People who repair game consoles need a replacement optical laser pickup, the read head that plays DVDs and CDs in the disc drive. It is sold loose and handled at a repair bench, so it must survive static until it is fitted.

The drive carries the pickup along the disc's radius on a ground 3.00 mm shaft. A second, parallel 3 mm guide lies 46.6 mm away, with its centre 1.7 mm lower. The lens axis is 24.6 mm from the shaft, between the two, and the disc's lower face runs 8.5 mm above the shaft's centre. At the innermost position the spindle's axis is 21.2 mm from the lens axis, and its motor is 26 mm across. The feed rack's two 2 mm screws sit 4.4 mm from the shaft, 2.1 and 13.8 mm from the lens toward the spindle.

A 24-way flat cable, 0.5 mm pitch and 0.3 mm thick, arrives from the side away from the spindle. The drive supplies 5 V and the servo currents. Its air reaches 60 °C. The disc standards ask for 650 nm light at aperture 0.60 through 0.6 mm of disc, and 780 nm at 0.45 through 1.2 mm.

The maker moulds, stamps and assembles small precision parts. It has to buy glass and semiconductors.

| Matter | Target or limit |
|---|---|
| Yearly volume | 1,000,000 |
| Plan, cable unplugged | at most 57 × 43 mm |
| Depth below the shaft's centre | at most 13 mm |
| Mass | at most 20 g |
| Lens travel in focus, from rest | at least 0.7 mm each way |
| Lens travel across the track | at least 0.4 mm each way |
| First resonance of the lens drive | 40 to 70 Hz |
| Each lens-drive circuit | 2.5 to 6 ohms |
| Tilt from play on the guides | at most 0.1° each way |
| Wavefront error, either disc | at most 0.07 waves rms |
| Push to plug in the cable | 15 N |

**Design reasoning**

**What the drive and the discs ask**

The drive fixes the shaft, the second guide, the rack, the cable and the height of the disc. Inside that frame the pickup has three jobs: bring two wavelengths to a fine spot, move a lens quickly in two directions, and hold the optics in line at 60 °C. The only hard push is the cable's 15 N. Otherwise the loads are small, and alignment and moving mass decide the shapes.

**Folding the light into 13 mm**

One objective serves both discs, and one bought laser holds both emitters. A second 5 mm lens would lengthen the moving part by its own width and add mass to it.

The collimator has a focal length of 10.4/(1.488 − 1) = 21.3 mm, and the emitter lies about 20.6 mm from it. Hung straight down, that path would end 22.6 mm below the shaft's centre, against 13 allowed. So a 45° mirror turns the beam flat, 4 mm under the collimator. The beam runs 30° away from the spindle's side, which also draws the laser away from the motor.

A 1.5 mm plate splitter, 11.5 mm from the mirror, reflects half of the laser's light toward the disc and passes half of the returning light. At 30° incidence it sets that light 0.3 mm aside, so the sensor lens and detector are offset by the same amount. The sensor lens is cylindrical and gives the focus error. A grating on the laser's holder makes the side beams for tracking.

**One lens for two disc thicknesses**

Aperture 0.60 with a 3.6 mm beam gives a focal length of 1.8/0.60 = 3 mm. Six steps in the lower face, each about one wave of red light deep, leave the DVD spot alone and correct the infrared out to 1.36 mm radius, which is aperture 0.45.

The three lenses are moulded in acrylic between polished inserts. Acrylic is light and clear, but it takes up moisture.

**Moving the lens without friction**

A sleeve sliding on a pin would need play and would stick at small currents. Four phosphor bronze wires, 0.15 mm thick and about 15 mm free, are guide, spring and current path in one. Their stiffness is 4 × 12EI/L³ = 39 N/m. With an estimated 0.39 g on them, the resonance is √(39/0.00039)/2π = 50 Hz. Wire of 0.10 mm would be five times softer and give 22 Hz, which is too low. Silicone gel round the fixed ends damps the motion.

The focus coil has 38 turns with 9.2 mm of each in the field. At an estimated 0.4 T it gives 38 × 0.4 × 0.0092 = 0.14 N/A, so full travel takes 0.031/0.14 = 0.22 A. Four small coils on the holder's ends do the tracking.

The coils lie in a 1.6 mm gap between magnet and inner yoke leg, with 0.3 mm free on the inside and 0.5 mm outside. The stops are existing pieces. Fingers of the frame stop the holder above, ledges of the yoke base below, and the rear yoke's inner leg at the sides.

**Steel in three pieces**

Bending both yokes out of the base would save two welds. But the inner legs stand 6 mm apart, and two legs 5.8 mm high can't be cut from the 6 mm between them. So two U-shaped yokes are laser-welded on a flat base. All three are 0.8 mm mild steel, stamped and nickel-plated, the base matt.

**A body that slides on two guides**

The sled is PPS with 40% glass, moulded with slides for the bores, the fork and the side board's screw holes. Die-cast zinc is four times as dense. The sled is the heaviest piece, and three times its mass on top would break the 20 g limit.

Two bosses, 19.8 mm between centres, are reamed in line to 3.02 mm. A fork with a 3.05 mm gap straddles the second guide. Its crowned jaws let the guide lie slightly askew.

The optical seats open to the underside, and the collimator's to the top, so the mould can form them and glue can reach them. The side board stands against the sled's front edge. The connector's middle lies in front of that edge, so the 15 N presses into the sled and doesn't bend the board.

**Aim first, then glue**

A laser 0.3 mm off its place tilts the beam by 0.3/21.3 rad, or 0.8°. Moulded seats that prevent this in every unit would need far closer tolerances than setting each one. So three things float until they are bonded:
- the laser's holder, with 0.6 mm round it;
- the lens drive, which stands 0.2 mm above the sled's floor and can tilt;
- the detector's board, with 0.5 mm to each side and 0.3 mm along the beam.

UV-cured beads fix them. The flat cables to laser and detector have loops, so that they don't push while the glue sets.

**Getting rid of the laser's heat**

The laser turns 2.3 V × 40 mA, less 7 mW of light, into 85 mW of heat. A zinc die-cast holder passes it through soft conducting adhesive to a 0.3 mm brass plate under the light path. With 1,400 mm² on both faces and 10 W/m²K, the plate runs 0.085/(10 × 0.0014) = 6 K above the air. The adhesive adds 1 K. But the upper face is shut in under the sled, and with the lower alone the case reaches 60 + 12 + 1 = 73 °C. It is rated to 75 °C, so it must be measured in 60 °C air, and the plate enlarged if it runs hotter.

**Other processes and bought parts**

The frame and lens holder are moulded in the same PPS, which stands the soldering beside them. The frame needs no slides. The holder is moulded over its four terminal posts. Coils are wound from self-bonding wire. The boards are FR4.

Magnets, mirror, splitter, grating, laser, detector, connector, trimmers, flat cables and screws are bought. One trimmer for each wavelength sets the laser's power. Three solder pads are bridged for shipping to short both emitters, and the fitter parts them.

**Order of assembly**

1. Wind the focus coil on the holder and glue on the tracking coils.
2. Weld the yokes, glue in the magnets, lower the holder over the inner legs, and glue on frame and wire board.
3. Thread and solder the wires, inject the gel, and glue in the objective after the heat of soldering.
4. Solder laser, detector and side board into one harness on the bench.
5. Glue mirror, splitter, sensor lens and collimator into the sled.
6. Fit the lens drive, bring the harness up from below, screw on the side board and solder the drive's link.
7. With the laser lit, aim it, tilt the lens drive, set the detector, and cure each.
8. Add the conducting adhesive and heat plate, trim the power and bridge the guard pads.

**Check against the brief**

- Volume: moulding, stamping and die casting suit 1,000,000 a year. The aiming jigs set the pace, which is to be tested.
- Drive's fits: met as drawn. The guides lie 46.6 mm apart and 1.7 mm in height, the rack's holes 4.4 mm from the shaft, and the sled clears the motor by 13.5 − 13 = 0.5 mm.
- Plan: met, 51.1 × 38.2 mm over bosses, fork and connector, of 57 × 43.
- Depth: met, 11.7 mm to the plate's screw heads, of 13.
- Mass: met by estimate, 16 g of 20.
- Focus: to be tested. The stops allow 0.8 mm each way from the middle, but the moving part's weight lets it sag 0.0038/39 m = 0.1 mm, which leaves barely 0.7 mm downward from rest. The holder's skirt must be 0.1 mm shorter, which isn't in the model yet. At the top the lens rim is still 0.5 mm from a flat disc. A CD's thicker cover makes the lens work about 0.6/1.57 = 0.4 mm higher, which leaves only 0.4 mm upward. The buyer must say whether 0.7 mm is needed from there too; if so, the frame's fingers must sit 0.3 mm higher, leaving 0.2 mm to the disc.
- Tracking: met with the disc level, 0.46 mm each way at the lens against 0.4. The holder turns 0.6° as it goes. With the drive on edge, 0.1 mm of sag can leave only 0.36 mm one way, which is a miss. Before release, the holder's slots round the inner yoke legs must run 0.1 mm farther at each end, which adds 0.09 mm at the lens and leaves 0.45 mm; the room between holder and frame has to be checked for it. The model still has the shorter slots.
- Resonance: 50 Hz by calculation, to be tested with gel.
- Circuits: met, about 4 ohms for focus and 3.2 for tracking, within 2.5 to 6.
- Tilt: met when new. From the middle, fork and bore allow 0.035/46.6 rad = 0.04° about the shaft, and the bores 0.02/23.4 rad = 0.05° along it, together under 0.07° of the 0.1° allowed.
- Wavefront: to be tested, also in 60 °C air. Estimates are 0.03 waves for DVD and 0.05 for CD.
- Cable push: met at the board, which the sled backs: 15 N on 14.4 × 2.5 mm of its edge is only 0.4 N/mm². The push runs along the shaft, so the rack or the fitter's hand must keep the sled from sliding.
- Static: to be tested. The guard ends when the fitter parts the solder.

Weak spots remain. The inner yoke legs carry about 4 × 0.4/0.8 = 2 T, which is close to saturation, so the 0.4 T must be measured. The resin bores run on the greased shaft without bushes, and wear will add tilt; a running test must show whether they need bushes. The lens has no dust cover, and the heat plate doesn't seal the light path; a dust trial must decide on a gasket. The lens holder's walls have no draft, so its release from the mould needs a trial.

design.py (build123d, millimetres) builds the pieces and their assembly, and ends with product, the parts list, where each made piece names the folder of its shop programs. Its other words: bodies: what moves as one, the first standing still; joins: how the copies of a body hold; joints: a tree, each at 0 in the pose drawn; flexible: thin and springy; stops: copies that meet at the end of a range; springs: their two ends; cables: drawn only; order: each copy with the way it comes from, and how far; show: about six seconds of the product at work; stands: false if it is held, hung or bolted down; mounted: what a wall, door or bench holds; part_of: the larger machine; yearly: how many are made in a year; spec: the ratings, loads, sizes and flows of such a product; turn: leaves its place by turning. Part 1 of 2:

FILE: design.py
"""DVD/CD optical pickup. The objective's axis is z; y runs along the disc's radius, toward the spindle."""
from functools import cache
from math import cos, degrees, hypot, radians, sin, sqrt, tan

from build123d import *


DRAFT = 0.5
GLUE = 0.05
PLAY = 0.3  # round what is stamped, welded, or set before it is bonded
SET_GAP = 0.6  # round the laser's holder, which is shifted and turned before it is bonded
BEYOND = 30
CUT = Mode.SUBTRACT
ON_BASE = (Align.CENTER, Align.CENTER, Align.MIN)
SIDES = (1, -1)

# Sled. A corner is (x, y) or (x, y, radius).
SLAB_Z, FLOOR_Z, RAIL_Z, LEDGE_Z, DECK_Z, KERB_Z = 9.8, 11, 12.4, 13, 13.2, 14.2
FRONT_Y, BACK_Y, RAIL_END_Y = -13.3, 11.7, 18.1
FORK_ROOT_X, TIP_X, TIP_Y = 20.2, 23.7, 1.85
SLED_OUTLINE = [(-26, -3.9), (-18.9, -3.9, 2), (-18.9, -8.3, 1), (-16.5, -10.2, 0.6), (-16.5, FRONT_Y), (12, FRONT_Y),
                (17.5, -9.4, 1.5), (17.5, -3.7, 1.5), (FORK_ROOT_X, -TIP_Y, 1), (TIP_X, -TIP_Y, 0.4), (TIP_X, TIP_Y, 0.4),
                (FORK_ROOT_X, TIP_Y, 0.6), (13.7, 11.1, 1), (0, 11.1), (0, BACK_Y), (-18.5, BACK_Y, 3), (-18.5, RAIL_END_Y, 1),
                (-20.3, RAIL_END_Y), (-20.3, 19.5, 1.2), (-26, 19.5)]
POCKET = [(-17.4, -9.1, 3), (9.5, -9.1, 0.5), (12.1, -7.6, 0.3), (12.1, -6.5), (14.2, -5, 0.3), (14.5, -3, 0.3),
          (12, 0.3, 0.5), (12, 6.8, 0.3), (10.3, 8.7, 0.5), (-17.4, 8.7, 3)]
WINDOW = [(11, -6.7), (13.9, -5), (14.2, -3.1), (12.6, -1), (11, -1)]
DECK_RECESS = [(13.5, -10.2, 0.5), (16.1, -8.7, 0.5), (16.1, -5.6, 0.5), (13.5, -7.2, 0.5)]
RAIL_STEP_X, DECK_STEP_X, KERB_X, KERB_WALL = (-15.2, -14.6), 12.2, (-13.4, -11, 6.5, 7.9), 1.3
SPINDLE_Y, SPINDLE_R, TURNTABLE_R = 21.2, 13.5, 14.4
SPINDLE_GAP = [(-7.7, FLOOR_Z), (5.7, FLOOR_Z), (6, 11.8), (6.6, 11.8), (7.3, DECK_Z), (-7.8, DECK_Z)]
SHAFT_X, SHAFT_Z, SHAFT_BORE, LEAD_IN = -24.6, 11.8, 3.02, 0.2  # reamed for the drive's greased 3 mm guide shaft
ROD_X, ROD_Z, FORK_GAP = 22, 10.1, 3.05  # the fork straddles the drive's second 3 mm guide
JAW, JAW_CROWN = 1.6, 8
GATE_X, GATE = -14.4, (2, 1.2)  # on the front edge, away from both bearings
BOSS_D, BOSS_L, BOSS_Y, BOSS_CHAMFER = 5.6, 4, (-2.1, 17.7), 0.15
TROUGH_X, TROUGH_Z, TROUGH_R = (-26, -22), 10.1, 1.3
RACK_X, RACK_SCREWS_Y, RACK_BOSS = -20.2, (13.8, 2.1), ((-22.2, -18.5), 8)  # for 2 mm screws
RACK_HOLES = [(16.6, 1.3), (5.9, 1.8), *[(y, 1.6) for y in RACK_SCREWS_Y]]  # y, d
RACK_RECESSES = [(9.9, 4.4, 0.9), (-2.2, 2.2, 0.8)]  # y, length, corner radius
PAD_Z = DECK_Z + 0.3
DECK_HOLES = [((16.6, 4.5, PAD_Z), 1.7), ((14.5, 0, DECK_Z), 1.4)]
DECK_PINS, DECK_PIN_D, DECK_PIN_Z = [(18.2, 2.3), (17.4, -0.8)], 1, 14
DECK_PAD = [(16.8, 6.6), (14.1, 4.8, 1.6), (15.9, 2.9, 1), (17, 2.5, 0.6), (17.9, 1, 0.8), (19.7, 2.4)]
FLOOR_HOLE, FLOOR_PIP = ((-14.8, -0.5), 1.9), ((3.5, -5.6), 1.7)
FLOOR_RECESSES, FLOOR_RECESS_D = [(-13.8, -5.7), (-2.9, 3)], 3.3
BACK_DECK, CORNER_SLOPE = ((8, 13), (-6, 10.9)), [(-21.5, RAIL_Z), (-20, FLOOR_Z), (-20, RAIL_Z)]
HUMP_X, HUMP_Y, HUMP_R = 3.2, -10.8, 1.5
SKIRTS = [[(-15.7, -12.5), (-15.7, -9.8), (-18, -7.8), (-18, 10.9), (-11, 10.9)],
          [(9.6, 10.3), (13.2, 10.3), (19.3, 1.6), (19.3, -1.2)]]  # stiffening walls
SKIRT_WALL = 1.2

# Light path: laser, grating, splitter, mirror, collimator, objective; back through splitter and sensor lens.
# Emitter and detector both lie at the collimator's focus. Stations are measured from the mirror
BEAM_Z, BEAM_ANGLE, BEAM_D, RISER_D = 5.8, -30, 4.2, 4.6
TRUNK_W, TRUNK_Z = 7, 1.8
SPLITTER_AT, SENSOR_AT, DETECTOR_AT = 11.5, 15.6, 17.5
MIRROR, SPLITTER, GRATING, DETECTOR = (5.5, 6, 1), (6, 1.5, 6), (4, 4, 0.5), (3.8, 4.6, 0.9)
MIRROR_BLOCK, GLUE_WELL_D = ((-3.9, 3.2), 4.2), 0.9
MIRROR_PADS, MIRROR_PAD = [(-2, 2.6), (2, 2.6), (0, -2.7)], (0.6, 0.1)  # up the slope and across it; diameter and height
COLLIMATOR_D, COLLIMATOR_T, COLLIMATOR_ZONE, COLLIMATOR_CURVE = 5.6, 1.5, 2.4, (-10.4, -0.6)  # focal length 21.3
SENSOR_D, SENSOR_T, SENSOR_R = 1.8, 1.2, 3  # a spot of 0.06 on the detector
SENSOR_FLANGE, SENSOR_FLANGE_T = [(-1.5, -3.6), (1.5, -3.6), (1.5, 1.8), (-0.6, 1.8), (-1.5, 0.9)], 1
RETURN_SHIFT = -0.3  # the tilted splitter sets the returning beam aside
DETECTOR_ROOM = 0.5  # to each side, for centring it on the spot
LASER_Y, LASER_HOLDER = 1.8, (6.8, 3.7)  # the holder's back; its size and length
LASER_PASSAGE, GRATING_LUG = 2.8, (0.7, 2, 0.7)
LASER_BRANCH = (-5.7, 5.7), (-6.2, LASER_Y)
CAN_D, CAN_T, CAN_NOTCH, CAP_D, CAP_L = 5.6, 1.2, (1, 0.4), 3.55, 2.3  # TO-56 can
LEAD_D, LEAD_L, LEAD_PITCH, LEAD_HOLE_D = 0.45, 2.5, 1.4, 0.65  # its leads, clipped behind the board
LEADS = [(i * LEAD_PITCH / 2, k * LEAD_PITCH / 2) for i, k in ((1, -1), (1, 1), (-1, 1), (-1, -1))]
LASER_X = SPLITTER_AT * cos(radians(BEAM_ANGLE))
BEAM, ALONG_BEAM = Rot(0, 0, BEAM_ANGLE), Vector(1, 0, 0).rotate(Axis.Z, BEAM_ANGLE)
MIRROR_PLACE = BEAM * Pos(0, 0, BEAM_Z) * Rot(0, 225, 0)
SPLITTER_PLACE = BEAM * Pos(SPLITTER_AT, 0) * Rot(0, 0, 60) * Pos(1.4, -SPLITTER[1] / 2)

# The heat plate covers the light path and keeps the laser's case within 7 K of the air
PLATE_T, PLATE_SCREWS = 0.3, [(7.5, 7), (-11.5, -3)]
PLATE_OUTLINE = [(-15.9, -12.8, 1), (12, -12.8, 1), (17.3, -9, 1), (17.3, 3, 1), (12.5, 10, 1), (8.5, 10, 1), (4, 7.6, 1),
                 (-4, 7.6, 1), (-8.5, 10, 1), (-15.9, 10, 1)]

# Magnetic circuit
SHEET, BEND_R, TILT_GAP = 0.8, 0.4, 0.2
BASE_Z = FLOOR_Z + TILT_GAP
FRAME_Z = BASE_Z + SHEET
TAB_X, TAB_Y = (-7.7, -4.5), -11.3
BASE_OUTLINE = [(-12.6, -8.3, 0.5), (TAB_X[0], -8.3, 0.4), (TAB_X[0], TAB_Y, 1.5), (TAB_X[1], TAB_Y, 1.5),
                (TAB_X[1], -7.9, 0.4), (5, -7.9, 0.5), (6, -8.7, 0.5), (9.6, -8.7, 0.5), (11.3, -6.6, 0.5), (11.3, 6.6, 0.5),
                (9.8, 8.1, 0.5), (4.7, 8.1, 0.4), (4.2, 7.5, 0.4), (-4.6, 7.5, 0.4), (-5.1, 8.1, 0.4), (-12.6, 8.1, 0.5)]
SIDE_TAB = [(1, 6.3, 0.9), (1, 4.7, 0.3), (-1.1, 4.7, 0.3), (-1.1, 6.3, 0.4)]
LEDGE_X = 2.2  # the holder's skirt lands on two ledges, across its whole width
BASE_WINDOW = [(LEDGE_X, 3, 0.4), (5.5, 3, 0.4), (5.5, 6.3, 0.4), *SIDE_TAB, (-5.6, 6.3, 0.4), (-6.2, 6.9, 0.4),
               (-11.3, 6.9, 0.4), (-11.3, 4.6, 0.4), (-8.4, 4.6, 0.4), (-8.4, 3, 0.4), (-LEDGE_X, 3, 0.4)]  # one half
INNER_LEG_X, OUTER_LEG_X, YOKE_W, YOKE_H = 3, 6.9, 4.6, 5.8
MAGNET = (1.5, 5, 4)  # both turn their north pole to the lens and give 0.4 T in the gap

# Actuator frame; heights from its underside
FRAME_H, ROOF_Z, BAR_H, SHOULDER_H, SIDE_H, SADDLE_H = 7.1, YOKE_H + PLAY, 6.5, 6.2, 4.4, 3.7
REAR_X, BRIDGE_X, REAR_BRIDGE_X, REAR_BRIDGE_Y = -12.7, 5.2, -8.9, 4.1
FRONT_BRIDGE = [(9.1, 8.3), (7.2, 8.3), (BRIDGE_X, 7.1)]  # one half
SIDE_WALL = [(-8.5, 6.9), (-6.4, 6.9), (-5.7, 5.9), (7.5, 5.9), (7.5, 8.2), (-8.5, 8.2)]
WAIST_Y, WAIST_R, SADDLE_X = 6.9, 18, (2, 3)
BOX_X, BOX_Y, CHANNEL_Y, GEL_X = (REAR_X, -8), (3.9, 7.3), (4.9, 6.8), (-10.6, -8.1)
SHOULDER = [(REAR_X, 7), (-8, 7), (-8, 8.4), (-8.8, 8.4), (-9.1, 8.1), (-11.8, 8.1), (-12.1, 8.4), (REAR_X, 8.4)]
BAR_X, SPINE_W, STUB_W = (-11.8, -10.8), 1.4, 2.2
DAM_X, DAM_H, DAM_SLIT, GEL_H = (-11.9, -11.3), 6.7, 0.6, 2
FINGER_W, BRIDGE_BEVEL = 1.2, 0.35
GLUE_HOLE_X, GLUE_HOLE_D, GLUE_CUP_D = 7.1, 1.3, 2
CORNER_RECESS, CORNER_PIP, PIP_D = ((7.5, 9.2), (6.4, 7.8)), (8.2, 7.1), 0.5
SPINE_PIP_X, SADDLE_PIP_Y, SPINE_PAD = -12, 6.4, ((-9.8, 0), 1.1)
TOOL_MARKS, TOOL_MARK_D = [(-5, -6.7), (4.2, -6.6), (-7.3, -7.5)], 0.9
BRIDGE_CORING, SMOOTH_PATCH = ((6.2, 8.1), (3.8, 6.2)), (6.1, 1.4)
GRAIN_FIELDS, GRAIN_PITCH, GRAIN_DEPTH = [((-8.6, -5.6), 3.8), ((5.6, 8.8), 5.8)], 0.5, 0.1

# Moving part; heights from the holder's underside
FOCUS_STROKE, TRACK_STROKE = 0.8, 0.5
HOLDER_X, HOLDER_Y, HOLDER_H, HOLDER_R, HOLDER_RIB, RELIEF = 4.1, 3.7, 4, 0.4, 0.3, 0.3
HOLDER_Z = FRAME_Z + ROOF_Z - FOCUS_STROKE - HOLDER_H
SEAT, SEAT_Z, APERTURE_D, HOLLOW_H = (4.8, 5.2), 4.8, 3.6, 2.5
BUMPER, BUMPER_Z, END_BAR_Z = (4.9, 1.2), 3.2, 3.5  # meets the frame's fingers
SKIRT_Z = FRAME_Z + FOCUS_STROKE - HOLDER_Z  # the skirt is the lower stop, and balances the lens
DRIVE_Z, WIRE_GAP = 2.3, 3.6  # tracking force, centre of mass and the middle of the wires all lie at this height
RIB_EDGES = (0.2, -0.3)  # x less y along the two edges of a diagonal rib
ARM_X, ARM_Y, ARM_Z, GUIDE_X, GUIDE_Y = (0.1, 0.6), 5, (4.3, 4.7), (3.7, 4), 4.6
POST_X, POST_D, POST_L, LUG = 2.2, 0.5, 1.7, (1.2, 0.9, 1.2)
POST_HEAD = (0.7, 0.2)  # keys the post in its lug
COIL_WIRE = 0.1  # 0.08 copper under its self-bonding enamel
FOCUS_Z, FOCUS_LAYERS = (1, 3), 2  # 38 turns, 4 ohms, 0.14 N/A
TRACK_D, TRACK_CORE, TRACK_T, TRACK_Y = 2.4, 0.6, 0.6, 2.3  # 49 turns each; in series 3.2 ohms, 0.08 N/A
FOCUS_T = FOCUS_LAYERS * COIL_WIRE
COIL_Z = HOLDER_Z + DRIVE_Z
LENS_D, LENS_RIM, LENS_CROWN, LENS_T, CROWN_ZONE = 5, 0.9, 0.75, 2.2, 1.5
BELLY_CURVE, CROWN_CURVE = (1.82, -0.9, 0.0093, 0.00025), (-4.4, -37)  # focal length 3, aperture 0.6, 1.4 from a DVD
# Each step in the belly is one wave of red light, which passes unchanged, and 0.83 of infrared, which it corrects for a CD
# out to aperture 0.45: 0.03 waves rms are left on a DVD and 0.05 on a CD. Outer radius, and depth in microns
BELLY_ZONES = [(0.3, 0), (0.54, 1.4), (0.76, 2.7), (1.18, 4.2), (1.29, 2.9), (1.36, 1.4), (APERTURE_D / 2, 0)]

# Suspension: four wires that close in toward the lens. They are soldered unstressed, so that they centre it.
WIRE_D, WIRE_L, WIRE_Y, WIRE_ANGLE, WIRE_END_X = 0.15, 17.7, 4.65, 6, 3.6
WIRE_Z = [COIL_Z + side * WIRE_GAP / 2 for side in SIDES]
POST_Z = [z - HOLDER_Z - (POST_D + WIRE_D) / 2 for z in WIRE_Z]
PIVOT_X = WIRE_Y / tan(radians(WIRE_ANGLE))  # in tracking, the holder swings about the point where the wires' lines meet
TRACK_ANGLE = degrees(TRACK_STROKE / (PIVOT_X + INNER_LEG_X + SHEET))

# Boards: length, height, thickness
SIDE_BOARD, WIRE_BOARD, DETECTOR_BOARD = (33.8, 15.8, 1), (14.6, 5.6, 0.6), (7.2, 6, 0.8)
JIG_NOTCH = (11.7, 7.6)  # the side board leaves the detector's back free for the jig and the link
LASER_BOARD, LASER_BOARD_GAP = ((-3.5, 5.6), 6, 0.8), 1.2
CONNECTOR, CONNECTOR_AT, WAYS, PITCH = (14.4, 3, 4.2), (-5.9, 10.2), 24, 0.5  # takes a 24-way FFC, 0.5 pitch, 0.3 thick
CONTACTS = [((k - (WAYS - 1) / 2) * PITCH, (-1) ** k * CONNECTOR[1] / 2) for k in range(WAYS)]
ANCHORS = [(side * (CONNECTOR[0] / 2 - 0.6), CONNECTOR[1] / 2) for side in SIDES]
TRIMMER, TRIMMERS_AT, ROTOR_H = (3.1, 3.8, 0.8), [(10.8, 12.6), (14.7, 12.6)], 1.6
ROTOR = [(0, 0.8), (0.9, 0.8), (0.9, 1.05), (1.45, 1.05), (1.45, 1.4, 0.15), (0.8, ROTOR_H), (0, ROTOR_H)]
GUARD_AT, GUARD_PITCH, GUARD_SOLDER = (7.2, 10.5), 1.3, (1.5, 1, 0.8)  # three pads, one above the other
SCREWS_AT, SCREW_D, SCREW_L, PILOT_D, SCREW_BOSS = [(-1.5, 2.3), (-11.2, 2.3)], 1.7, 6, 1.35, 3.8
SCREW_HOLE_D = SCREW_D + 0.2
BOARD_PILOT_L, PLATE_PILOT_L = SCREW_L - SIDE_BOARD[2] + 0.6, SCREW_L - PLATE_T + 0.6
LINK_T, LINK_LAP, ACTUATOR_WAYS, LASER_WAYS, DETECTOR_WAYS = 0.1, 0.6, 4, 4, 10
ACTUATOR_PADS_X, WIRE_PADS_X, DETECTOR_PADS_X, CHIP_PADS_X = -13.8, 3.5, 6, 2.6
LASER_PADS_X, DIODE_PADS_X, LASER_LINK_RISE = -5, 4.6, 1.45
# Service loops: they let detector and laser be set without force
DETECTOR_KNEE_Y, DETECTOR_LOOP = -13.5, (1.4, -6.6, 1.8)
LASER_KNEE_X, LASER_LOOP = 3.6, [(-1.7, 7, 2), (-8.2, 3, 2)]
LINK_BOW = [(-12.9, -10.4, 5), (-13.2, -12.9, 1.4)]
BOARD_FACE_X, WIRE_HOLE_D = REAR_X - WIRE_BOARD[2], 0.4

# Adhesive beads: centre, radius
BEADS = {"back left": ((-12.1, 9.4, LEDGE_Z), 2.05), "back right": ((9.7, 7.5, DECK_Z), 2.1),
         "front left": ((-10.7, -9.4, DECK_Z), 2.1), "front right": ((6.3, -9.4, DECK_Z), 2.1)}
SPLITTER_BEAD_PLACE = Pos(12.4, -3.2, SLAB_Z) * Rot(0, 0, -55)
DETECTOR_BEAD, DETECTOR_BEAD_X = (4, 0.8), 2.8
LASER_BEAD, PLATE_BEAD = (4, 2.2, 1.4), (5.6, 3.4, 1.85)  # width, length, and their middle from the holder's back


def both(half):
    return -half, half


def mirrored(half):
    return half + [(x, -y, *r) for x, y, *r in reversed(half)]


def wire_y(x):
    return WIRE_Y - x * tan(radians(WIRE_ANGLE))


def outline(corners):
    """A polygon whose corners may carry a radius."""
    with BuildSketch(mode=Mode.PRIVATE) as sketch:
        with BuildLine():
            Polyline([c[:2] for c in corners], close=True)
        make_face()
        for x, y, radius in (c for c in corners if len(c) == 3):
            fillet(sketch.vertices().sort_by_distance((x, y, 0))[0], radius)
    return sketch.sketch


def oblong(x, y, *radius):
    return outline([(x[0], y[0], *radius), (x[1], y[0], *radius), (x[1], y[1], *radius), (x[0], y[1], *radius)])


def prism(plan, z0, z1, draft=0, mode=Mode.ADD):
    """Extrudes a plan from z0 to z1, narrowing by the draft."""
    solid = Solid.extrude(plan.face().moved(Pos(0, 0, z0)), (0, 0, z1 - z0))
    if draft:
        walls = solid.faces() - solid.faces().filter_by(Plane.XY)
        solid = solid.draft(walls, Plane((0, 0, z0), z_dir=(0, 0, z1 - z0)), draft)
    return add(solid, mode=mode) if mode != Mode.PRIVATE else solid


def across(section, y, mode=Mode.ADD):
    """Extrudes an x-z section from y[0] to y[1]."""
    return extrude(Plane.XZ.offset(-y[0]) * outline(section), y[1] - y[0], dir=(0, 1, 0), mode=mode)


def peg(at, d, z0, z1, mode=Mode.ADD):
    with Locations((*at, z0)):
        Cylinder(d / 2, z1 - z0, align=ON_BASE, mode=mode)


def arch(place, d, length):
    """Cuts a light passage that is open to the underside."""
    with BuildSketch(place) as section:
        with BuildLine():
            foot = d / 2 + BEAM_Z * tan(radians(2 * DRAFT))
            Polyline((d / 2, 0), (foot, -BEAM_Z), (-foot, -BEAM_Z), (-d / 2, 0))
            ThreePointArc((-d / 2, 0), (0, d / 2), (d / 2, 0))
        make_face()
    extrude(section.sketch, length, mode=CUT)


def asphere(vertex, zone, radius, conic, fourth=0, sixth=0, start=0):
    """Points of a lens surface, from its vertex or the radius `start` out to the edge of its optical zone."""
    return [(r, vertex + r**2 / radius / (1 + sqrt(1 - (1 + conic) * (r / radius) ** 2)) + fourth * r**4 + sixth * r**6)
            for r in (start + (zone - start) * k / 24 for k in range(25))]


def facing_left(x, y, z):
    return Plane((x, y, z), x_dir=(0, -1, 0), z_dir=(-1, 0, 0)).location


def station(distance, shift=0):
    """A place on the beam, looking toward the mirror."""
    return BEAM * facing_left(distance, shift, BEAM_Z)


def boss_envelope(y, top):
    """The drafted block that bounds the ends of a shaft boss."""
    plan = oblong((SHAFT_X - BOSS_D, SHAFT_X + BOSS_D), (y - BOSS_L / 2, y + BOSS_L / 2))
    return prism(plan, SHAFT_Z - 0.6 * BOSS_D, top, DRAFT, Mode.PRIVATE)


def fork_slot():
    """Crowned jaws, so that the guide may be tilted without jamming."""
    with BuildPart(mode=Mode.PRIVATE) as slot:
        prism(oblong((FORK_ROOT_X, FORK_ROOT_X + BEYOND / 2), both(TIP_Y + 1)), ROD_Z - FORK_GAP / 2 - 0.6, ROD_Z + FORK_GAP / 2 + 0.6)
        for side in SIDES:
            with Locations(Pos(ROD_X, 0, ROD_Z + side * (FORK_GAP / 2 + JAW_CROWN)) * Rot(0, 90 - side * DRAFT, 0)):
                Cylinder(JAW_CROWN, BEYOND, mode=CUT)
    return slot.part

def mirror_pocket():
    """Holds the mirror by its four edges. Its face lies dry on three pads, and it is glued from two wells."""
    reach, back, floor = (size * cos(radians(45)) for size in (MIRROR[0] / 2 + GLUE, MIRROR[2], MIRROR_PAD[1]))
    half = MIRROR[1] / 2 + GLUE
    section = [(reach + floor, 0), (reach + floor, BEAM_Z - reach + floor), (floor - reach, BEAM_Z + reach + floor),
               (-reach - back, BEAM_Z + reach - back), (-reach - back - 0.1, 0)]
    with BuildPart(mode=Mode.PRIVATE) as pocket:
        across(section, both(half))
        for side in SIDES:
            peg((-back / 2, side * half), GLUE_WELL_D, 0, BEAM_Z - back / 2)
        with Locations(*[BEAM.inverse() * MIRROR_PLACE * Pos(at) * Rot(180, 0, 0) for at in MIRROR_PADS]):
            Cone(MIRROR_PAD[0] / 2, MIRROR_PAD[0] / 2 + MIRROR_PAD[1], MIRROR_PAD[1], align=ON_BASE, mode=CUT)
    return BEAM * pocket.part


def sensor_slot():
    """Takes the sensor lens's flange one way only, and sets its place, height and angle."""
    foot, roof = SENSOR_FLANGE[1][0] + BEAM_Z * tan(radians(DRAFT)) + GLUE, SENSOR_FLANGE[2:]
    section = outline([(-foot, -BEAM_Z), (foot, -BEAM_Z), *[(x + GLUE * (1 if x > 0 else -1), y) for x, y in roof]])
    return extrude(station(SENSOR_AT + GLUE, RETURN_SHIFT) * section, SENSOR_FLANGE_T + 2 * GLUE, dir=-ALONG_BEAM, mode=Mode.PRIVATE)


@cache
def make_sled(bore=SHAFT_BORE):
    with BuildPart() as sled:
        with BuildSketch(mode=Mode.PRIVATE) as plan:
            add(outline(SLED_OUTLINE))
            with Locations((0, SPINDLE_Y)):
                Circle(SPINDLE_R, mode=CUT)
        prism(plan.sketch, SLAB_Z, DECK_Z, DRAFT)
        # Trough for the shaft, rack rail and ledge
        across([(-BEYOND, TROUGH_Z), (TROUGH_X[1], TROUGH_Z, TROUGH_R), (TROUGH_X[1], RAIL_Z), (RAIL_STEP_X[0], RAIL_Z),
                (RAIL_STEP_X[1], LEDGE_Z), (DECK_STEP_X, LEDGE_Z), (DECK_STEP_X, KERB_Z), (-BEYOND, KERB_Z)], both(BEYOND), CUT)
        with BuildSketch(mode=Mode.PRIVATE) as back_deck:
            add(oblong(*BACK_DECK))
            with Locations((0, SPINDLE_Y)):
                Circle(TURNTABLE_R, mode=CUT)
        prism(back_deck.sketch, LEDGE_Z, DECK_Z)
        across(CORNER_SLOPE, (RAIL_END_Y, BEYOND), CUT)
        prism(oblong((TROUGH_X[0], TROUGH_X[1] + 0.6), BOSS_Y), SLAB_Z, TROUGH_Z - 1, DRAFT)
        for y in BOSS_Y:
            with Locations(Pos(SHAFT_X, y, SHAFT_Z) * Rot(90, 0, 0)):
                barrel = Cylinder(BOSS_D / 2, 2 * BOSS_L, mode=Mode.PRIVATE)
            boss = (barrel & boss_envelope(y, SHAFT_Z + BOSS_D)).solid()
            add(boss.chamfer(BOSS_CHAMFER, None, boss.edges().filter_by(GeomType.ELLIPSE)))
        # Kerb behind the side board
        across(list(zip(KERB_X, (LEDGE_Z, KERB_Z, KERB_Z, LEDGE_Z))), (FRONT_Y + 0.1, FRONT_Y + KERB_WALL))
        with Locations((HUMP_X, HUMP_Y, RAIL_Z)):
            Cylinder(HUMP_R, KERB_WALL, rotation=(90, 0, 0))
        # Actuator pocket, with room for the spindle and the yoke's tab
        prism(outline(POCKET), DECK_Z, FLOOR_Z, 2 * DRAFT, CUT)
        prism(oblong((TAB_X[0] - 0.4, TAB_X[1] + 0.4), (TAB_Y - 0.3, 0), 0.3), DECK_Z, FLOOR_Z, 2 * DRAFT, CUT)
        peg((0, SPINDLE_Y), 2 * TURNTABLE_R, LEDGE_Z - 0.3, DECK_Z, CUT)
        across(SPINDLE_GAP, (0, BACK_Y), CUT)
        prism(outline(WINDOW), FLOOR_Z, SLAB_Z, 2 * DRAFT, CUT)
        peg(*FLOOR_HOLE, SLAB_Z, FLOOR_Z, CUT)
        for at in FLOOR_RECESSES:
            peg(at, FLOOR_RECESS_D, FLOOR_Z - 0.3, FLOOR_Z, CUT)
        peg(*FLOOR_PIP, FLOOR_Z, FLOOR_Z + 0.1)
        # Rack holes, and the pad, holes and pins of the guide end
        prism(outline(DECK_PAD), DECK_Z, PAD_Z)
        for y in RACK_SCREWS_Y:
            prism(Pos(0, y) * oblong(RACK_BOSS[0], both(2), 1), SLAB_Z, RACK_BOSS[1], DRAFT)
        for y, d in RACK_HOLES:
            with Locations((RACK_X, y, RAIL_Z)):
                CounterSinkHole(d / 2, d / 2 + 0.2, counter_sink_angle=90)
        for y, length, radius in RACK_RECESSES:
            prism(Pos(RACK_X, y) * oblong(both(1), both(length / 2), radius), RAIL_Z, FLOOR_Z, 2 * DRAFT, CUT)
        prism(outline(DECK_RECESS), DECK_Z, FLOOR_Z, 2 * DRAFT, CUT)
        for at, d in DECK_HOLES:
            with Locations(at):
                CounterSinkHole(d / 2, d / 2 + 0.15, at[2] - FLOOR_Z, counter_sink_angle=90)
        for at in DECK_PINS:
            peg(at, DECK_PIN_D, DECK_Z, DECK_PIN_Z)
        fillet(sled.edges().filter_by_position(Axis.Z, DECK_PIN_Z - 0.01, DECK_PIN_Z + 0.01), DECK_PIN_D / 4)
        # Underside: lower jaw, skirts, screw bosses and the trunk that seats the optics
        prism(oblong((FORK_ROOT_X - JAW, TIP_X), both(TIP_Y), 0.4), SLAB_Z, ROD_Z - FORK_GAP / 2 - JAW, DRAFT)
        for path in SKIRTS:
            with BuildSketch(mode=Mode.PRIVATE) as skirt:
                with BuildLine():
                    offset(FilletPolyline(path, radius=SKIRT_WALL), SKIRT_WALL / 2)
                make_face()
            prism(skirt.sketch, SLAB_Z, TRUNK_Z, DRAFT)
        add(fork_slot(), mode=CUT)
        for x, _ in SCREWS_AT:
            prism(Pos(x, FRONT_Y) * oblong(both(SCREW_BOSS / 2), (0, SCREW_L - 0.6), 0.4), SLAB_Z, TRUNK_Z, DRAFT)
        for at in PLATE_SCREWS:
            with Locations((*at, TRUNK_Z)):
                Cone(SCREW_BOSS / 2 - 0.1, SCREW_BOSS / 2, SLAB_Z - TRUNK_Z, align=ON_BASE)
        for block in (BEAM * oblong((0, DETECTOR_AT - PLAY), both(TRUNK_W / 2)), BEAM * oblong(MIRROR_BLOCK[0], both(MIRROR_BLOCK[1])),
                      Pos(LASER_X, 0) * oblong(*LASER_BRANCH)):
            prism(block, SLAB_Z, TRUNK_Z, DRAFT)
        # Rooms for laser, splitter and detector, the seats of mirror and lenses, and the passages between them
        cheek, nose = LASER_HOLDER[0] / 2 + SET_GAP, LASER_Y - LASER_HOLDER[1] - GRATING_LUG[2] - PLAY
        rooms = [Pos(LASER_X, 0) * outline([(cheek, LASER_Y + 1), (-cheek, LASER_Y + 1), (-cheek, nose + 0.7), (0.7 - cheek, nose),
                                            (cheek - 0.7, nose), (cheek, nose + 0.7)]),
                 SPLITTER_PLACE * oblong((-SPLITTER[0] / 2 - PLAY, SPLITTER[0] / 2), (-SPLITTER[1] / 2, SPLITTER[1] / 2 + 3 * GLUE)),
                 BEAM * Pos(DETECTOR_AT, RETURN_SHIFT) * oblong(both(DETECTOR[2] + PLAY), both(DETECTOR[0] / 2 + DETECTOR_ROOM))]
        for room in rooms:
            prism(room, SLAB_Z, 0, -DRAFT, CUT)
        add([mirror_pocket(), sensor_slot()], mode=CUT)
        peg((0, 0), RISER_D, 0, SLAB_Z, CUT)
        peg((0, 0), COLLIMATOR_D + 3 * GLUE, SLAB_Z, FLOOR_Z, CUT)
        arch(station(SPLITTER_AT + 0.3), BEAM_D, SPLITTER_AT + 0.3)
        arch(station(DETECTOR_AT, RETURN_SHIFT), SENSOR_D + 4 * GLUE, DETECTOR_AT - SPLITTER_AT - 0.5)
        arch(Pos(LASER_X, nose + 0.3, BEAM_Z) * Rot(90, 0, 0), LASER_PASSAGE, nose + 0.3 - SPLITTER_AT * sin(radians(BEAM_ANGLE)))
        # Pilot holes and the shaft's bores, each with a lead-in
        with Locations(*[SIDE_BOARD_PLACE * Pos(at) for at in SCREWS_AT]):
            CounterSinkHole(PILOT_D / 2, PILOT_D / 2 + LEAD_IN, BOARD_PILOT_L, counter_sink_angle=90)
        with Locations(*[Pos(*at, TRUNK_Z) * Rot(180, 0, 0) for at in PLATE_SCREWS]):
            CounterSinkHole(PILOT_D / 2, PILOT_D / 2 + LEAD_IN, PLATE_PILOT_L, counter_sink_angle=90)
        with Locations(*[Pos(SHAFT_X, y - side * BOSS_L / 2, SHAFT_Z) * Rot(90 * side, 0, 0) for y, side in zip(BOSS_Y, SIDES)]):
            CounterSinkHole(bore / 2, SHAFT_BORE / 2 + LEAD_IN, BEYOND, counter_sink_angle=90)
    return sled.part


def make_heat_plate():
    with BuildPart() as plate:
        prism(outline(PLATE_OUTLINE), 0, PLATE_T)
        with Locations(*PLATE_SCREWS):
            Hole(SCREW_HOLE_D / 2)
    return plate.part


@cache
def make_yoke_base():
    with BuildPart() as base:
        prism(outline(BASE_OUTLINE), 0, SHEET)
        prism(outline(mirrored(BASE_WINDOW)), 0, SHEET, mode=CUT)
    return base.part


def make_yoke():
    x0, x1, outer = INNER_LEG_X, OUTER_LEG_X + SHEET, BEND_R + SHEET
    with BuildPart() as yoke:
        across([(x0, YOKE_H), (x0, 0, outer), (x1, 0, outer), (x1, YOKE_H), (x1 - SHEET, YOKE_H),
                (x1 - SHEET, SHEET, BEND_R), (x0 + SHEET, SHEET, BEND_R), (x0 + SHEET, YOKE_H)], both(YOKE_W / 2))
    return yoke.part


def wire_channel(side):
    """Plan of a wire's channel, with the slit dam behind the gel."""
    middle = wire_y(sum(DAM_X) / 2)
    with BuildSketch(mode=Mode.PRIVATE) as plan:
        add(oblong((BOX_X[0] - 0.3, BOX_X[1] + 0.1), [side * y for y in CHANNEL_Y]))
        add(oblong(DAM_X, both(BOX_Y[1])), mode=CUT)
        add(oblong(DAM_X, [side * middle + y for y in both(DAM_SLIT / 2)]))
    return plan.sketch


def frame_hollows():
    # Open to the frame's underside: magnet pockets, lower wire channels and coring
    with BuildPart(mode=Mode.PRIVATE) as hollows:
        for side in SIDES:
            pocket = oblong((side * (INNER_LEG_X - 0.3), side * (OUTER_LEG_X + SHEET + PLAY)), both(MAGNET[1] / 2 + PLAY))
            prism(pocket, 0, ROOF_Z, DRAFT)
            prism(wire_channel(side), 0, WIRE_Z[1] + GEL_H / 2 - FRAME_Z, DRAFT)
            prism(oblong(BRIDGE_CORING[0], [side * y for y in BRIDGE_CORING[1]], 0.3), 0, SHOULDER_H, DRAFT)
    return hollows.part


def grain_spots():
    """Staggered places of the grain on the two bridges."""
    for (x0, x1), half in GRAIN_FIELDS:
        rows, columns = int(half / GRAIN_PITCH - 0.5), int((x1 - x0) / GRAIN_PITCH + 0.01)
        for row in range(-rows, rows + 1):
            count = columns - row % 2
            for column in range(count):
                x, y = (x0 + x1 + (2 * column + 1 - count) * GRAIN_PITCH) / 2, row * GRAIN_PITCH
                off_patch = max(abs(x) - SMOOTH_PATCH[0], abs(y) - SMOOTH_PATCH[1])
                if off_patch > GRAIN_PITCH / 2 and hypot(abs(x) - GLUE_HOLE_X, y) > GLUE_CUP_D / 2 + 0.9 * GRAIN_PITCH:
                    yield x, y


@cache
def make_frame():
    with BuildPart() as frame:
        # One side wall with its wire box, then the other
        with BuildSketch(mode=Mode.PRIVATE) as wall:
            add(outline(SIDE_WALL))
            with Locations((0, WAIST_Y + WAIST_R)):
                Circle(WAIST_R, mode=CUT)
        prism(wall.sketch, 0, SIDE_H, DRAFT)
        across([(-SADDLE_X[1], SIDE_H), (-SADDLE_X[0], SADDLE_H), (SADDLE_X[0], SADDLE_H), (SADDLE_X[1], SIDE_H)], (0, 9), CUT)
        prism(oblong(BOX_X, BOX_Y), 0, FRAME_H, DRAFT)
        prism(oblong(BOX_X, (BOX_Y[0], BOX_Y[0] + 0.5)), BAR_H, FRAME_H, mode=CUT)
        prism(outline(SHOULDER), 0, SHOULDER_H, DRAFT)
        mirror(about=Plane.XZ)
        # Bridges over the magnets, and the rear bar and spine
        prism(oblong((REAR_BRIDGE_X, -BRIDGE_X), both(REAR_BRIDGE_Y)), 0, FRAME_H, DRAFT)
        bridge = prism(outline(mirrored(FRONT_BRIDGE)), 0, FRAME_H, DRAFT, Mode.PRIVATE)
        slanted = bridge.edges().group_by(Axis.Z)[-1].filter_by(Axis.X, reverse=True).filter_by(Axis.Y, reverse=True)
        add(bridge.chamfer(BRIDGE_BEVEL, None, slanted))
        prism(oblong(BAR_X, both(BOX_Y[0] + 0.3)), 0, BAR_H, DRAFT)
        prism(oblong((REAR_X, BAR_X[1]), both(STUB_W / 2)), 0, BAR_H, DRAFT)
        spine = oblong((REAR_X, REAR_BRIDGE_X + 0.5), both(SPINE_W / 2))
        prism(spine, 0, SHOULDER_H, DRAFT)
        prism(spine, SHOULDER_H, FRAME_H, mode=CUT)
        add(frame_hollows(), mode=CUT)
        for side in SIDES:
            prism(wire_channel(side), FRAME_H, WIRE_Z[0] - GEL_H / 2 - FRAME_Z, DRAFT, CUT)
            prism(oblong((DAM_X[1] + 0.1, GEL_X[0]), (side * (CHANNEL_Y[0] + 0.1), side * (CHANNEL_Y[1] - 0.1))), 0, FRAME_H, mode=CUT)
            prism(oblong(DAM_X, [side * y for y in CHANNEL_Y]), DAM_H, FRAME_H, mode=CUT)
            prism(oblong((side * INNER_LEG_X, side * (BRIDGE_X + 0.2)), both(FINGER_W / 2)), ROOF_Z, FRAME_H - 0.1)
            prism(oblong(CORNER_RECESS[0], [side * y for y in CORNER_RECESS[1]]), BAR_H, FRAME_H, mode=CUT)
            with Locations((side * GLUE_HOLE_X, 0, FRAME_H)):
                CounterBoreHole(GLUE_HOLE_D / 2, GLUE_CUP_D / 2, 0.3, depth=1)
        # Pips, the pad on the spine and the round marks of the tool
        on_dam = [(sum(DAM_X) / 2, wire_y(sum(DAM_X) / 2) + y, DAM_H) for y in both(DAM_SLIT)]
        pips = [(x, side * y, z) for x, y, z in ((0, SADDLE_PIP_Y, SADDLE_H), (*CORNER_PIP, BAR_H), *on_dam) for side in SIDES]
        with Locations((SPINE_PIP_X, 0, SHOULDER_H), *pips):
            Cone(PIP_D / 2, PIP_D / 4, 0.3, align=ON_BASE)
        peg(*SPINE_PAD, SHOULDER_H, SHOULDER_H + 0.2)
        for at in TOOL_MARKS:
            peg(at, TOOL_MARK_D, SIDE_H - 0.3, SIDE_H, CUT)
        with BuildSketch(Plane.XY.offset(FRAME_H)):
            for x, half in GRAIN_FIELDS:
                add(oblong(x, both(half)))
            with GridLocations(2 * GLUE_HOLE_X, 0, 2, 1):
                Circle(GLUE_CUP_D / 2 + 0.2, mode=CUT)
            Rectangle(2 * SMOOTH_PATCH[0], 2 * SMOOTH_PATCH[1], mode=CUT)
        extrude(amount=-GRAIN_DEPTH, mode=CUT)
        with BuildSketch(Plane.XY.offset(FRAME_H - GRAIN_DEPTH)):
            with Locations(*grain_spots()):
                RegularPolygon(0.45 * GRAIN_PITCH, 4)
        extrude(amount=GRAIN_DEPTH, taper=45)
    return frame.part

def make_lens_holder():
    inner_y, tube = HOLDER_Y - HOLDER_RIB, INNER_LEG_X - PLAY
    post = make_terminal_post()
    with BuildPart() as holder:
        prism(oblong(both(HOLDER_X), both(HOLDER_Y), HOLDER_R), 0, HOLDER_H)
        prism(oblong(both(SEAT[0] / 2), both(SEAT[1] / 2)), HOLDER_H, SEAT_Z)
        prism(oblong(both(tube), both(inner_y), HOLDER_R), SKIRT_Z, 0)
        prism(oblong(both(APERTURE_D / 2), both(SEAT[1] / 2), 1.7), SKIRT_Z, HOLLOW_H, mode=CUT)
        peg((0, 0), APERTURE_D + 3 * GLUE, HOLLOW_H, SEAT_Z, CUT)
        # The slots' ends meet the yokes at the end of the tracking stroke
        funnel = mirrored([(HOLDER_X, inner_y), (inner_y + RIB_EDGES[0], inner_y), (tube, tube - RIB_EDGES[0])])
        window = [(ARM_X[1], SEAT[1] / 2), *[(y + RIB_EDGES[1], y) for y in (SEAT[1] / 2, inner_y)], (ARM_X[1], inner_y)]
        end_bar = mirrored([(HOLDER_X, inner_y), (GUIDE_X[0], inner_y), (GUIDE_X[0], HOLDER_Y), (HOLDER_X + HOLDER_RIB, HOLDER_Y)])
        for side in SIDES:
            prism(oblong((side * tube, side * HOLDER_X), both(YOKE_W / 2 + TRACK_STROKE)), 0, HOLDER_H, mode=CUT)
            for relief in (funnel, window):
                prism(outline([(side * x, y) for x, y in relief]), HOLDER_H - RELIEF, HOLDER_H, mode=CUT)
            prism(outline([(side * x, y) for x, y in end_bar]), END_BAR_Z, HOLDER_H)
            prism(oblong((side * HOLDER_X, side * BUMPER[0]), both(BUMPER[1])), BUMPER_Z, HOLDER_H)
        # Coil flanges, arms, wire guides and post lugs of one side, then the other
        prism(oblong(both(GUIDE_X[0]), (inner_y, HOLDER_Y + FOCUS_T)), 0, FOCUS_Z[0])
        prism(oblong((ARM_X[0], GUIDE_X[0]), (inner_y, HOLDER_Y + FOCUS_T)), FOCUS_Z[1], HOLDER_H)
        prism(oblong(ARM_X, (SEAT[1] / 2, HOLDER_Y + FOCUS_T)), HOLDER_H, ARM_Z[1])
        prism(oblong(ARM_X, (inner_y, ARM_Y)), *ARM_Z)
        prism(oblong(GUIDE_X, (inner_y, GUIDE_Y)), HOLDER_H - RELIEF, HOLDER_H)
        with Locations(*[(POST_X, inner_y - HOLDER_RIB + LUG[1] / 2, z) for z in POST_Z]):
            Box(*LUG)
        split(bisect_by=Plane.XZ, keep=Keep.BOTTOM)
        mirror(about=Plane.XZ)
        add([place * post for place in POSTS], mode=CUT)
    return holder.part


def make_terminal_post():
    with BuildPart() as post:
        peg((0, 0), POST_D, 0, POST_L)
        peg((0, 0), POST_HEAD[0], 0, POST_HEAD[1])
    return post.part


def make_suspension_wire():
    with BuildPart() as wire:
        peg((0, 0), WIRE_D, 0, WIRE_L)
    return wire.part


def make_focus_coil():
    with BuildPart() as coil:
        with BuildSketch():
            RectangleRounded(2 * (HOLDER_X + FOCUS_T), 2 * (HOLDER_Y + FOCUS_T), HOLDER_R + FOCUS_T)
            RectangleRounded(2 * HOLDER_X, 2 * HOLDER_Y, HOLDER_R, mode=CUT)
        extrude(amount=FOCUS_Z[1] - FOCUS_Z[0])
    return coil.part


def make_tracking_coil():
    with BuildPart() as coil:
        Cylinder(TRACK_D / 2, TRACK_T, align=ON_BASE)
        Hole(TRACK_CORE / 2)
    return coil.part


def make_objective_lens():
    edge, crown = LENS_D / 2, asphere(LENS_CROWN, CROWN_ZONE, *CROWN_CURVE)
    starts = [0, *(radius for radius, _ in BELLY_ZONES)]
    zones = [asphere(LENS_CROWN - LENS_T + depth / 1000, radius, *BELLY_CURVE, start=start) for start, (radius, depth) in zip(starts, BELLY_ZONES)]
    with BuildPart() as lens:
        with BuildSketch(Plane.XZ):
            with BuildLine():
                for zone in zones:
                    Spline(zone)
                for inner, outer in zip(zones, zones[1:]):
                    Line(inner[-1], outer[0])
                Polyline(zones[-1][-1], (APERTURE_D / 2, 0), (edge, 0), (edge, LENS_RIM - 0.1), (edge - 0.1, LENS_RIM),
                         (2.1, LENS_RIM), (2, 0.7), (1.75, 0.7), (1.65, crown[-1][1]), crown[-1])
                Spline(crown)
                Line(zones[0][0], crown[0])
            make_face()
        revolve(axis=Axis.Z)
    return lens.part


def make_collimator_lens():
    edge, crown = COLLIMATOR_D / 2, asphere(COLLIMATOR_T, COLLIMATOR_ZONE, *COLLIMATOR_CURVE)
    with BuildPart() as lens:
        with BuildSketch(Plane.XZ):
            with BuildLine():
                Polyline(crown[0], (0, 0), (edge, 0), (edge, crown[-1][1]), crown[-1])
                Spline(crown)
            make_face()
        revolve(axis=Axis.Z)
    return lens.part


def make_sensor_lens():
    """Its cylinder lies at 45 degrees to the track's image, so that the spot stretches along a diagonal out of focus."""
    with BuildPart() as lens:
        Cylinder(SENSOR_D / 2, 2 * SENSOR_T, align=ON_BASE)
        with Locations(Rot(0, 0, 45 + BEAM_ANGLE) * Pos(0, 0, SENSOR_T - SENSOR_R) * Rot(90, 0, 0)):
            Cylinder(SENSOR_R, 2 * SENSOR_D, mode=Mode.INTERSECT)
        prism(outline(SENSOR_FLANGE), 0, SENSOR_FLANGE_T)
    return lens.part


def laser_bore():
    """The seat of the can's flange, with a key for its notch, and the room for its cap."""
    with BuildPart(mode=Mode.PRIVATE) as bore:
        peg((0, 0), CAN_D + 0.03, 0, CAN_T)
        prism(oblong(both((CAN_NOTCH[0] - GLUE) / 2), (CAN_D / 2 - CAN_NOTCH[1] + 0.1, CAN_D)), 0, CAN_T, mode=CUT)
        with Locations((0, 0, CAN_T)):
            Cone(CAP_D / 2 + 0.25, CAP_D / 2 + 0.1, LASER_HOLDER[1] - CAN_T, align=ON_BASE)
    return bore.part


@cache
def make_laser_holder():
    """Keys the laser to the grating and carries its heat off. It is shifted and turned to aim the three beams, then bonded."""
    size, length = LASER_HOLDER
    seat = GRATING[0] / 2 + GLUE
    with BuildPart() as holder:
        prism(oblong(both(size / 2), both(size / 2), 1.2), 0, length, 1.5)
        for angle in range(0, 360, 90):
            prism(Rot(0, 0, angle) * oblong((seat, seat + GRATING_LUG[0]), both(GRATING_LUG[1] / 2)), length, length + GRATING_LUG[2], 3)
        add(laser_bore(), mode=CUT)
    return holder.part


def make_laser_diode():
    with BuildPart() as laser:
        peg((0, 0), CAN_D, 0, CAN_T)
        prism(oblong(both(CAN_NOTCH[0] / 2), (CAN_D / 2 - CAN_NOTCH[1], CAN_D)), 0, CAN_T, mode=CUT)
        peg((0, 0), CAP_D, CAN_T, CAN_T + CAP_L)
        for at in LEADS:
            peg(at, LEAD_D, -LEAD_L, 0)
    return laser.part


def make_block(size):
    """Glass plates, magnets and the detector's package."""
    with BuildPart() as block:
        Box(*size, align=ON_BASE)
    return block.part


def make_side_board():
    length, height, thickness = SIDE_BOARD
    with BuildPart() as board:
        prism(outline([(-length / 2, 0, 0.8), (JIG_NOTCH[0], 0, 0.8), (*JIG_NOTCH, 0.8), (length / 2, JIG_NOTCH[1], 0.8),
                       (length / 2, height, 0.8), (-length / 2, height, 0.8)]), 0, thickness)
        with Locations(*SCREWS_AT):
            Hole(SCREW_HOLE_D / 2)
        with Locations((GATE_X, SLAB_Z + GATE[1] / 2 - TRUNK_Z)):
            Hole(GATE[0] / 2 + 0.4)  # clears the stub of the sled's gate
    return board.part


def make_laser_board():
    ends, height, thickness = LASER_BOARD
    with BuildPart() as board:
        prism(oblong(ends, both(height / 2), 0.5), 0, thickness)
        with Locations(*LEADS):
            Hole(LEAD_HOLE_D / 2)
    return board.part


def make_wire_board():
    length, height, thickness = WIRE_BOARD
    with BuildPart() as board:
        prism(oblong(both(length / 2), both(height / 2), 0.5), 0, thickness)
        with Locations(*WIRE_HOLES):
            Hole(WIRE_HOLE_D / 2)
    return board.part


def make_detector_board():
    length, height, thickness = DETECTOR_BOARD
    with BuildPart() as board:
        prism(oblong(both(length / 2), both(height / 2), 0.5), 0, thickness)
    return board.part


def make_connector():
    # Its springs and latch aren't drawn
    length, width, height = CONNECTOR
    with BuildPart() as connector:
        prism(oblong(both(length / 2), both(width / 2), 0.2), 0.3, height)
        prism(oblong(both((WAYS + 1) * PITCH / 2 + GLUE), both(0.2)), 1, height, mode=CUT)
        with Locations(*CONTACTS):
            Box(0.25, 1.4, 0.3, align=ON_BASE)
        with Locations(*ANCHORS):
            Box(0.5, 1.4, 0.3, align=ON_BASE)
    return connector.part


def make_trimmer():
    with BuildPart() as trimmer:
        prism(oblong(both(TRIMMER[0] / 2), both(TRIMMER[1] / 2), 0.6), 0, TRIMMER[2])
        with BuildSketch(Plane.XZ):
            add(outline(ROTOR))
        revolve(axis=Axis.Z)
        with Locations((0, 0, ROTOR_H)):
            for angle in (0, 90):
                Box(2, 0.45, 0.7, rotation=(0, 0, angle), mode=CUT)
    return trimmer.part


def make_link(path, ways):
    """A flat cable standing on edge, along a path of corners with their radii."""
    with BuildPart() as link:
        with BuildSketch():
            with BuildLine() as line:
                Polyline([p[:2] for p in path])
                for x, y, radius in path[1:-1]:
                    fillet(line.vertices().sort_by_distance((x, y, 0))[0], radius)
                offset(amount=LINK_T / 2)
            make_face()
        extrude(amount=(ways + 1) * PITCH / 2, both=True)
    return link.part


def make_actuator_link():
    x, end = BOARD_FACE_X - LINK_T / 2, -SIDE_BOARD[0] / 2 - 0.2
    inside, outside = FRONT_Y + LINK_T, FRONT_Y - SIDE_BOARD[2] - LINK_T / 2
    return make_link([(x, LINK_LAP - WIRE_PADS_X), (x, -7.6, 2), *LINK_BOW, (end, inside, 0.3),
                      (end, outside, 0.3), (-15.7, outside - 0.4, 2), (ACTUATOR_PADS_X - 0.7, outside, 0.5),
                      (ACTUATOR_PADS_X + LINK_LAP, outside)], ACTUATOR_WAYS)


def make_detector_link():
    start, y = (DETECTOR_PLACE * Pos(CHIP_PADS_X - LINK_LAP, 0, -LINK_T / 2)).position, FRONT_Y + LINK_T / 2
    knee = start.X + (start.Y - DETECTOR_KNEE_Y) * tan(radians(BEAM_ANGLE))
    return make_link([(start.X, start.Y), (knee, DETECTOR_KNEE_Y, 1), DETECTOR_LOOP, (DETECTOR_LOOP[0], y, 1.5),
                      (DETECTOR_PADS_X + LINK_LAP, y)], DETECTOR_WAYS)


def make_laser_link():
    start, y = (LASER_BOARD_PLACE * Pos(DIODE_PADS_X - LINK_LAP, 0, LASER_BOARD[2] + LINK_T / 2)).position, FRONT_Y + LINK_T / 2
    return make_link([(start.X, start.Y), (LASER_KNEE_X, start.Y, 2), *LASER_LOOP, (LASER_LOOP[-1][0], y, 1.5),
                      (LASER_PADS_X + LINK_LAP, y)], LASER_WAYS)


def make_damping_gel():
    with BuildPart() as gel:
        prism(oblong(GEL_X, (CHANNEL_Y[0] + 0.03, CHANNEL_Y[1] - 0.03)), -GEL_H / 2, GEL_H / 2)
        fillet(gel.edges().filter_by(Axis.Y), 0.5)
        with Locations(Pos(0, WIRE_Y) * Rot(0, 0, -WIRE_ANGLE) * Rot(0, 90, 0)):
            Cylinder(WIRE_D / 2, 2 * WIRE_L, mode=CUT)
    return gel.part


def make_solder_cone():
    with BuildPart() as solder:
        for z, radii in ((0, (0.95, 0.4)), (0.35, (0.65, 0.33)), (0.75, (0.14, 0.13))):
            with BuildSketch(Plane.XY.offset(z)):
                Ellipse(*radii)
        loft()
        Cylinder(WIRE_D / 2 + 0.02, 2, mode=CUT)
    return solder.part


def make_solder_bead():
    with BuildPart() as solder:
        with BuildSketch():
            with BuildLine():
                bore = WIRE_D / 2 + 0.02
                ThreePointArc((-0.6, bore), (0, 0.38), (0.6, bore))
                Line((-0.6, bore), (0.6, bore))
            make_face()
        revolve(axis=Axis.X)
        with Locations((0, 0, -(POST_D + WIRE_D) / 2)):
            Cylinder(POST_D / 2 + 0.02, POST_L, rotation=(90, 0, 0), mode=CUT)
    return solder.part


def make_adhesive_bead(corner):
    """A drop that takes the shape of what it wets."""
    centre, radius = BEADS[corner]
    with BuildPart() as bead:
        Sphere(radius)
        for wetted in (make_sled(), Pos(0, 0, BASE_Z) * make_yoke_base(), Pos(0, 0, FRAME_Z) * make_frame()):
            add(Pos(-Vector(centre)) * wetted, mode=CUT)
    return bead.solids().sort_by(SortBy.VOLUME)[-1]


def make_splitter_bead():
    with BuildPart() as bead:
        prism(oblong(both(1.8), both(0.7), 0.6), 0, 0.8)
        fillet(bead.edges().group_by(Axis.Z)[-1], 0.5)
    return bead.part


def make_detector_bead():
    """Fills the gap in which the detector's board is set to the focus."""
    with BuildPart() as bead:
        with BuildSketch():
            SlotOverall(*DETECTOR_BEAD, rotation=90)
        extrude(amount=PLAY)
    return bead.part


def make_gap_fill(width, length, middle):
    """Adhesive in the gap on one side of the laser's holder."""
    with BuildPart() as fill:
        with BuildSketch(Plane.YZ.offset(LASER_HOLDER[0] / 2 + SET_GAP)):
            with Locations((0, middle)):
                RectangleRounded(width, length, 0.8)
        extrude(amount=-2 * SET_GAP)
        add(make_laser_holder(), mode=CUT)
    return fill.solids().sort_by(SortBy.VOLUME)[-1]


def make_solder_mound():
    """For shipping, the three are run together and short both emitters against static. The fitter parts them again."""
    width, length, height = GUARD_SOLDER
    with BuildPart() as solder:
        prism(oblong(both(width / 2), both(length / 2), 0.48), 0, height)
        fillet(solder.edges().group_by(Axis.Z)[-1], 0.45)
    return solder.part


def make_screw():
    with BuildPart() as screw:
        with BuildSketch(Plane.XZ):
            add(outline([(0, -SCREW_L), (0.15, -SCREW_L), (SCREW_D / 2, 1.4 - SCREW_L), (SCREW_D / 2, 0), (1.6, 0), (1.6, 1.4, 0.6), (0, 1.4)]))
        revolve(axis=Axis.Z)
        with Locations((0, 0, 1.4)):
            for angle in (0, 90):
                Box(1.7, 0.4, 1.6, rotation=(0, 0, angle), mode=CUT)
    return screw.part


def on_wire(x, side, z):
    """A place on a suspension wire, with x along it."""
    return Pos(x, side * wire_y(x), z) * Rot(0, 0, -side * WIRE_ANGLE)


WIRES = [(side, z) for z in WIRE_Z for side in SIDES]
WIRE_HOLES = [(side * wire_y(REAR_X - WIRE_BOARD[2] / 2), z - COIL_Z) for z in WIRE_Z for side in SIDES]
POSTS = [Pos(POST_X, side * (HOLDER_Y - HOLDER_RIB), z) * Rot(-90 * side, 0, 0) for z in POST_Z for side in SIDES]
ENDS = [Rot(0, 0, 0), Rot(0, 0, 180)]
SIDE_BOARD_PLACE = Pos(0, FRONT_Y, TRUNK_Z) * Rot(90, 0, 0)
ON_SIDE_BOARD = SIDE_BOARD_PLACE * Pos(0, 0, SIDE_BOARD[2])
DETECTOR_PLACE = station(DETECTOR_AT + DETECTOR_BOARD[2], RETURN_SHIFT)
LASER_PLACE = Pos(LASER_X, LASER_Y, BEAM_Z) * Rot(90, 0, 0)
LASER_BOARD_PLACE = LASER_PLACE * Pos(0, 0, -LASER_BOARD_GAP) * Rot(0, 180, 0)


if __name__ == "__main__":
    yoke, magnet, coil, post = make_yoke(), make_block(MAGNET), make_tracking_coil(), make_terminal_post()
    wire, gel, cone, bead = make_suspension_wire(), make_damping_gel(), make_solder_cone(), make_solder_bead()
    trimmer, screw, mound = make_trimmer(), make_screw(), make_solder_mound()
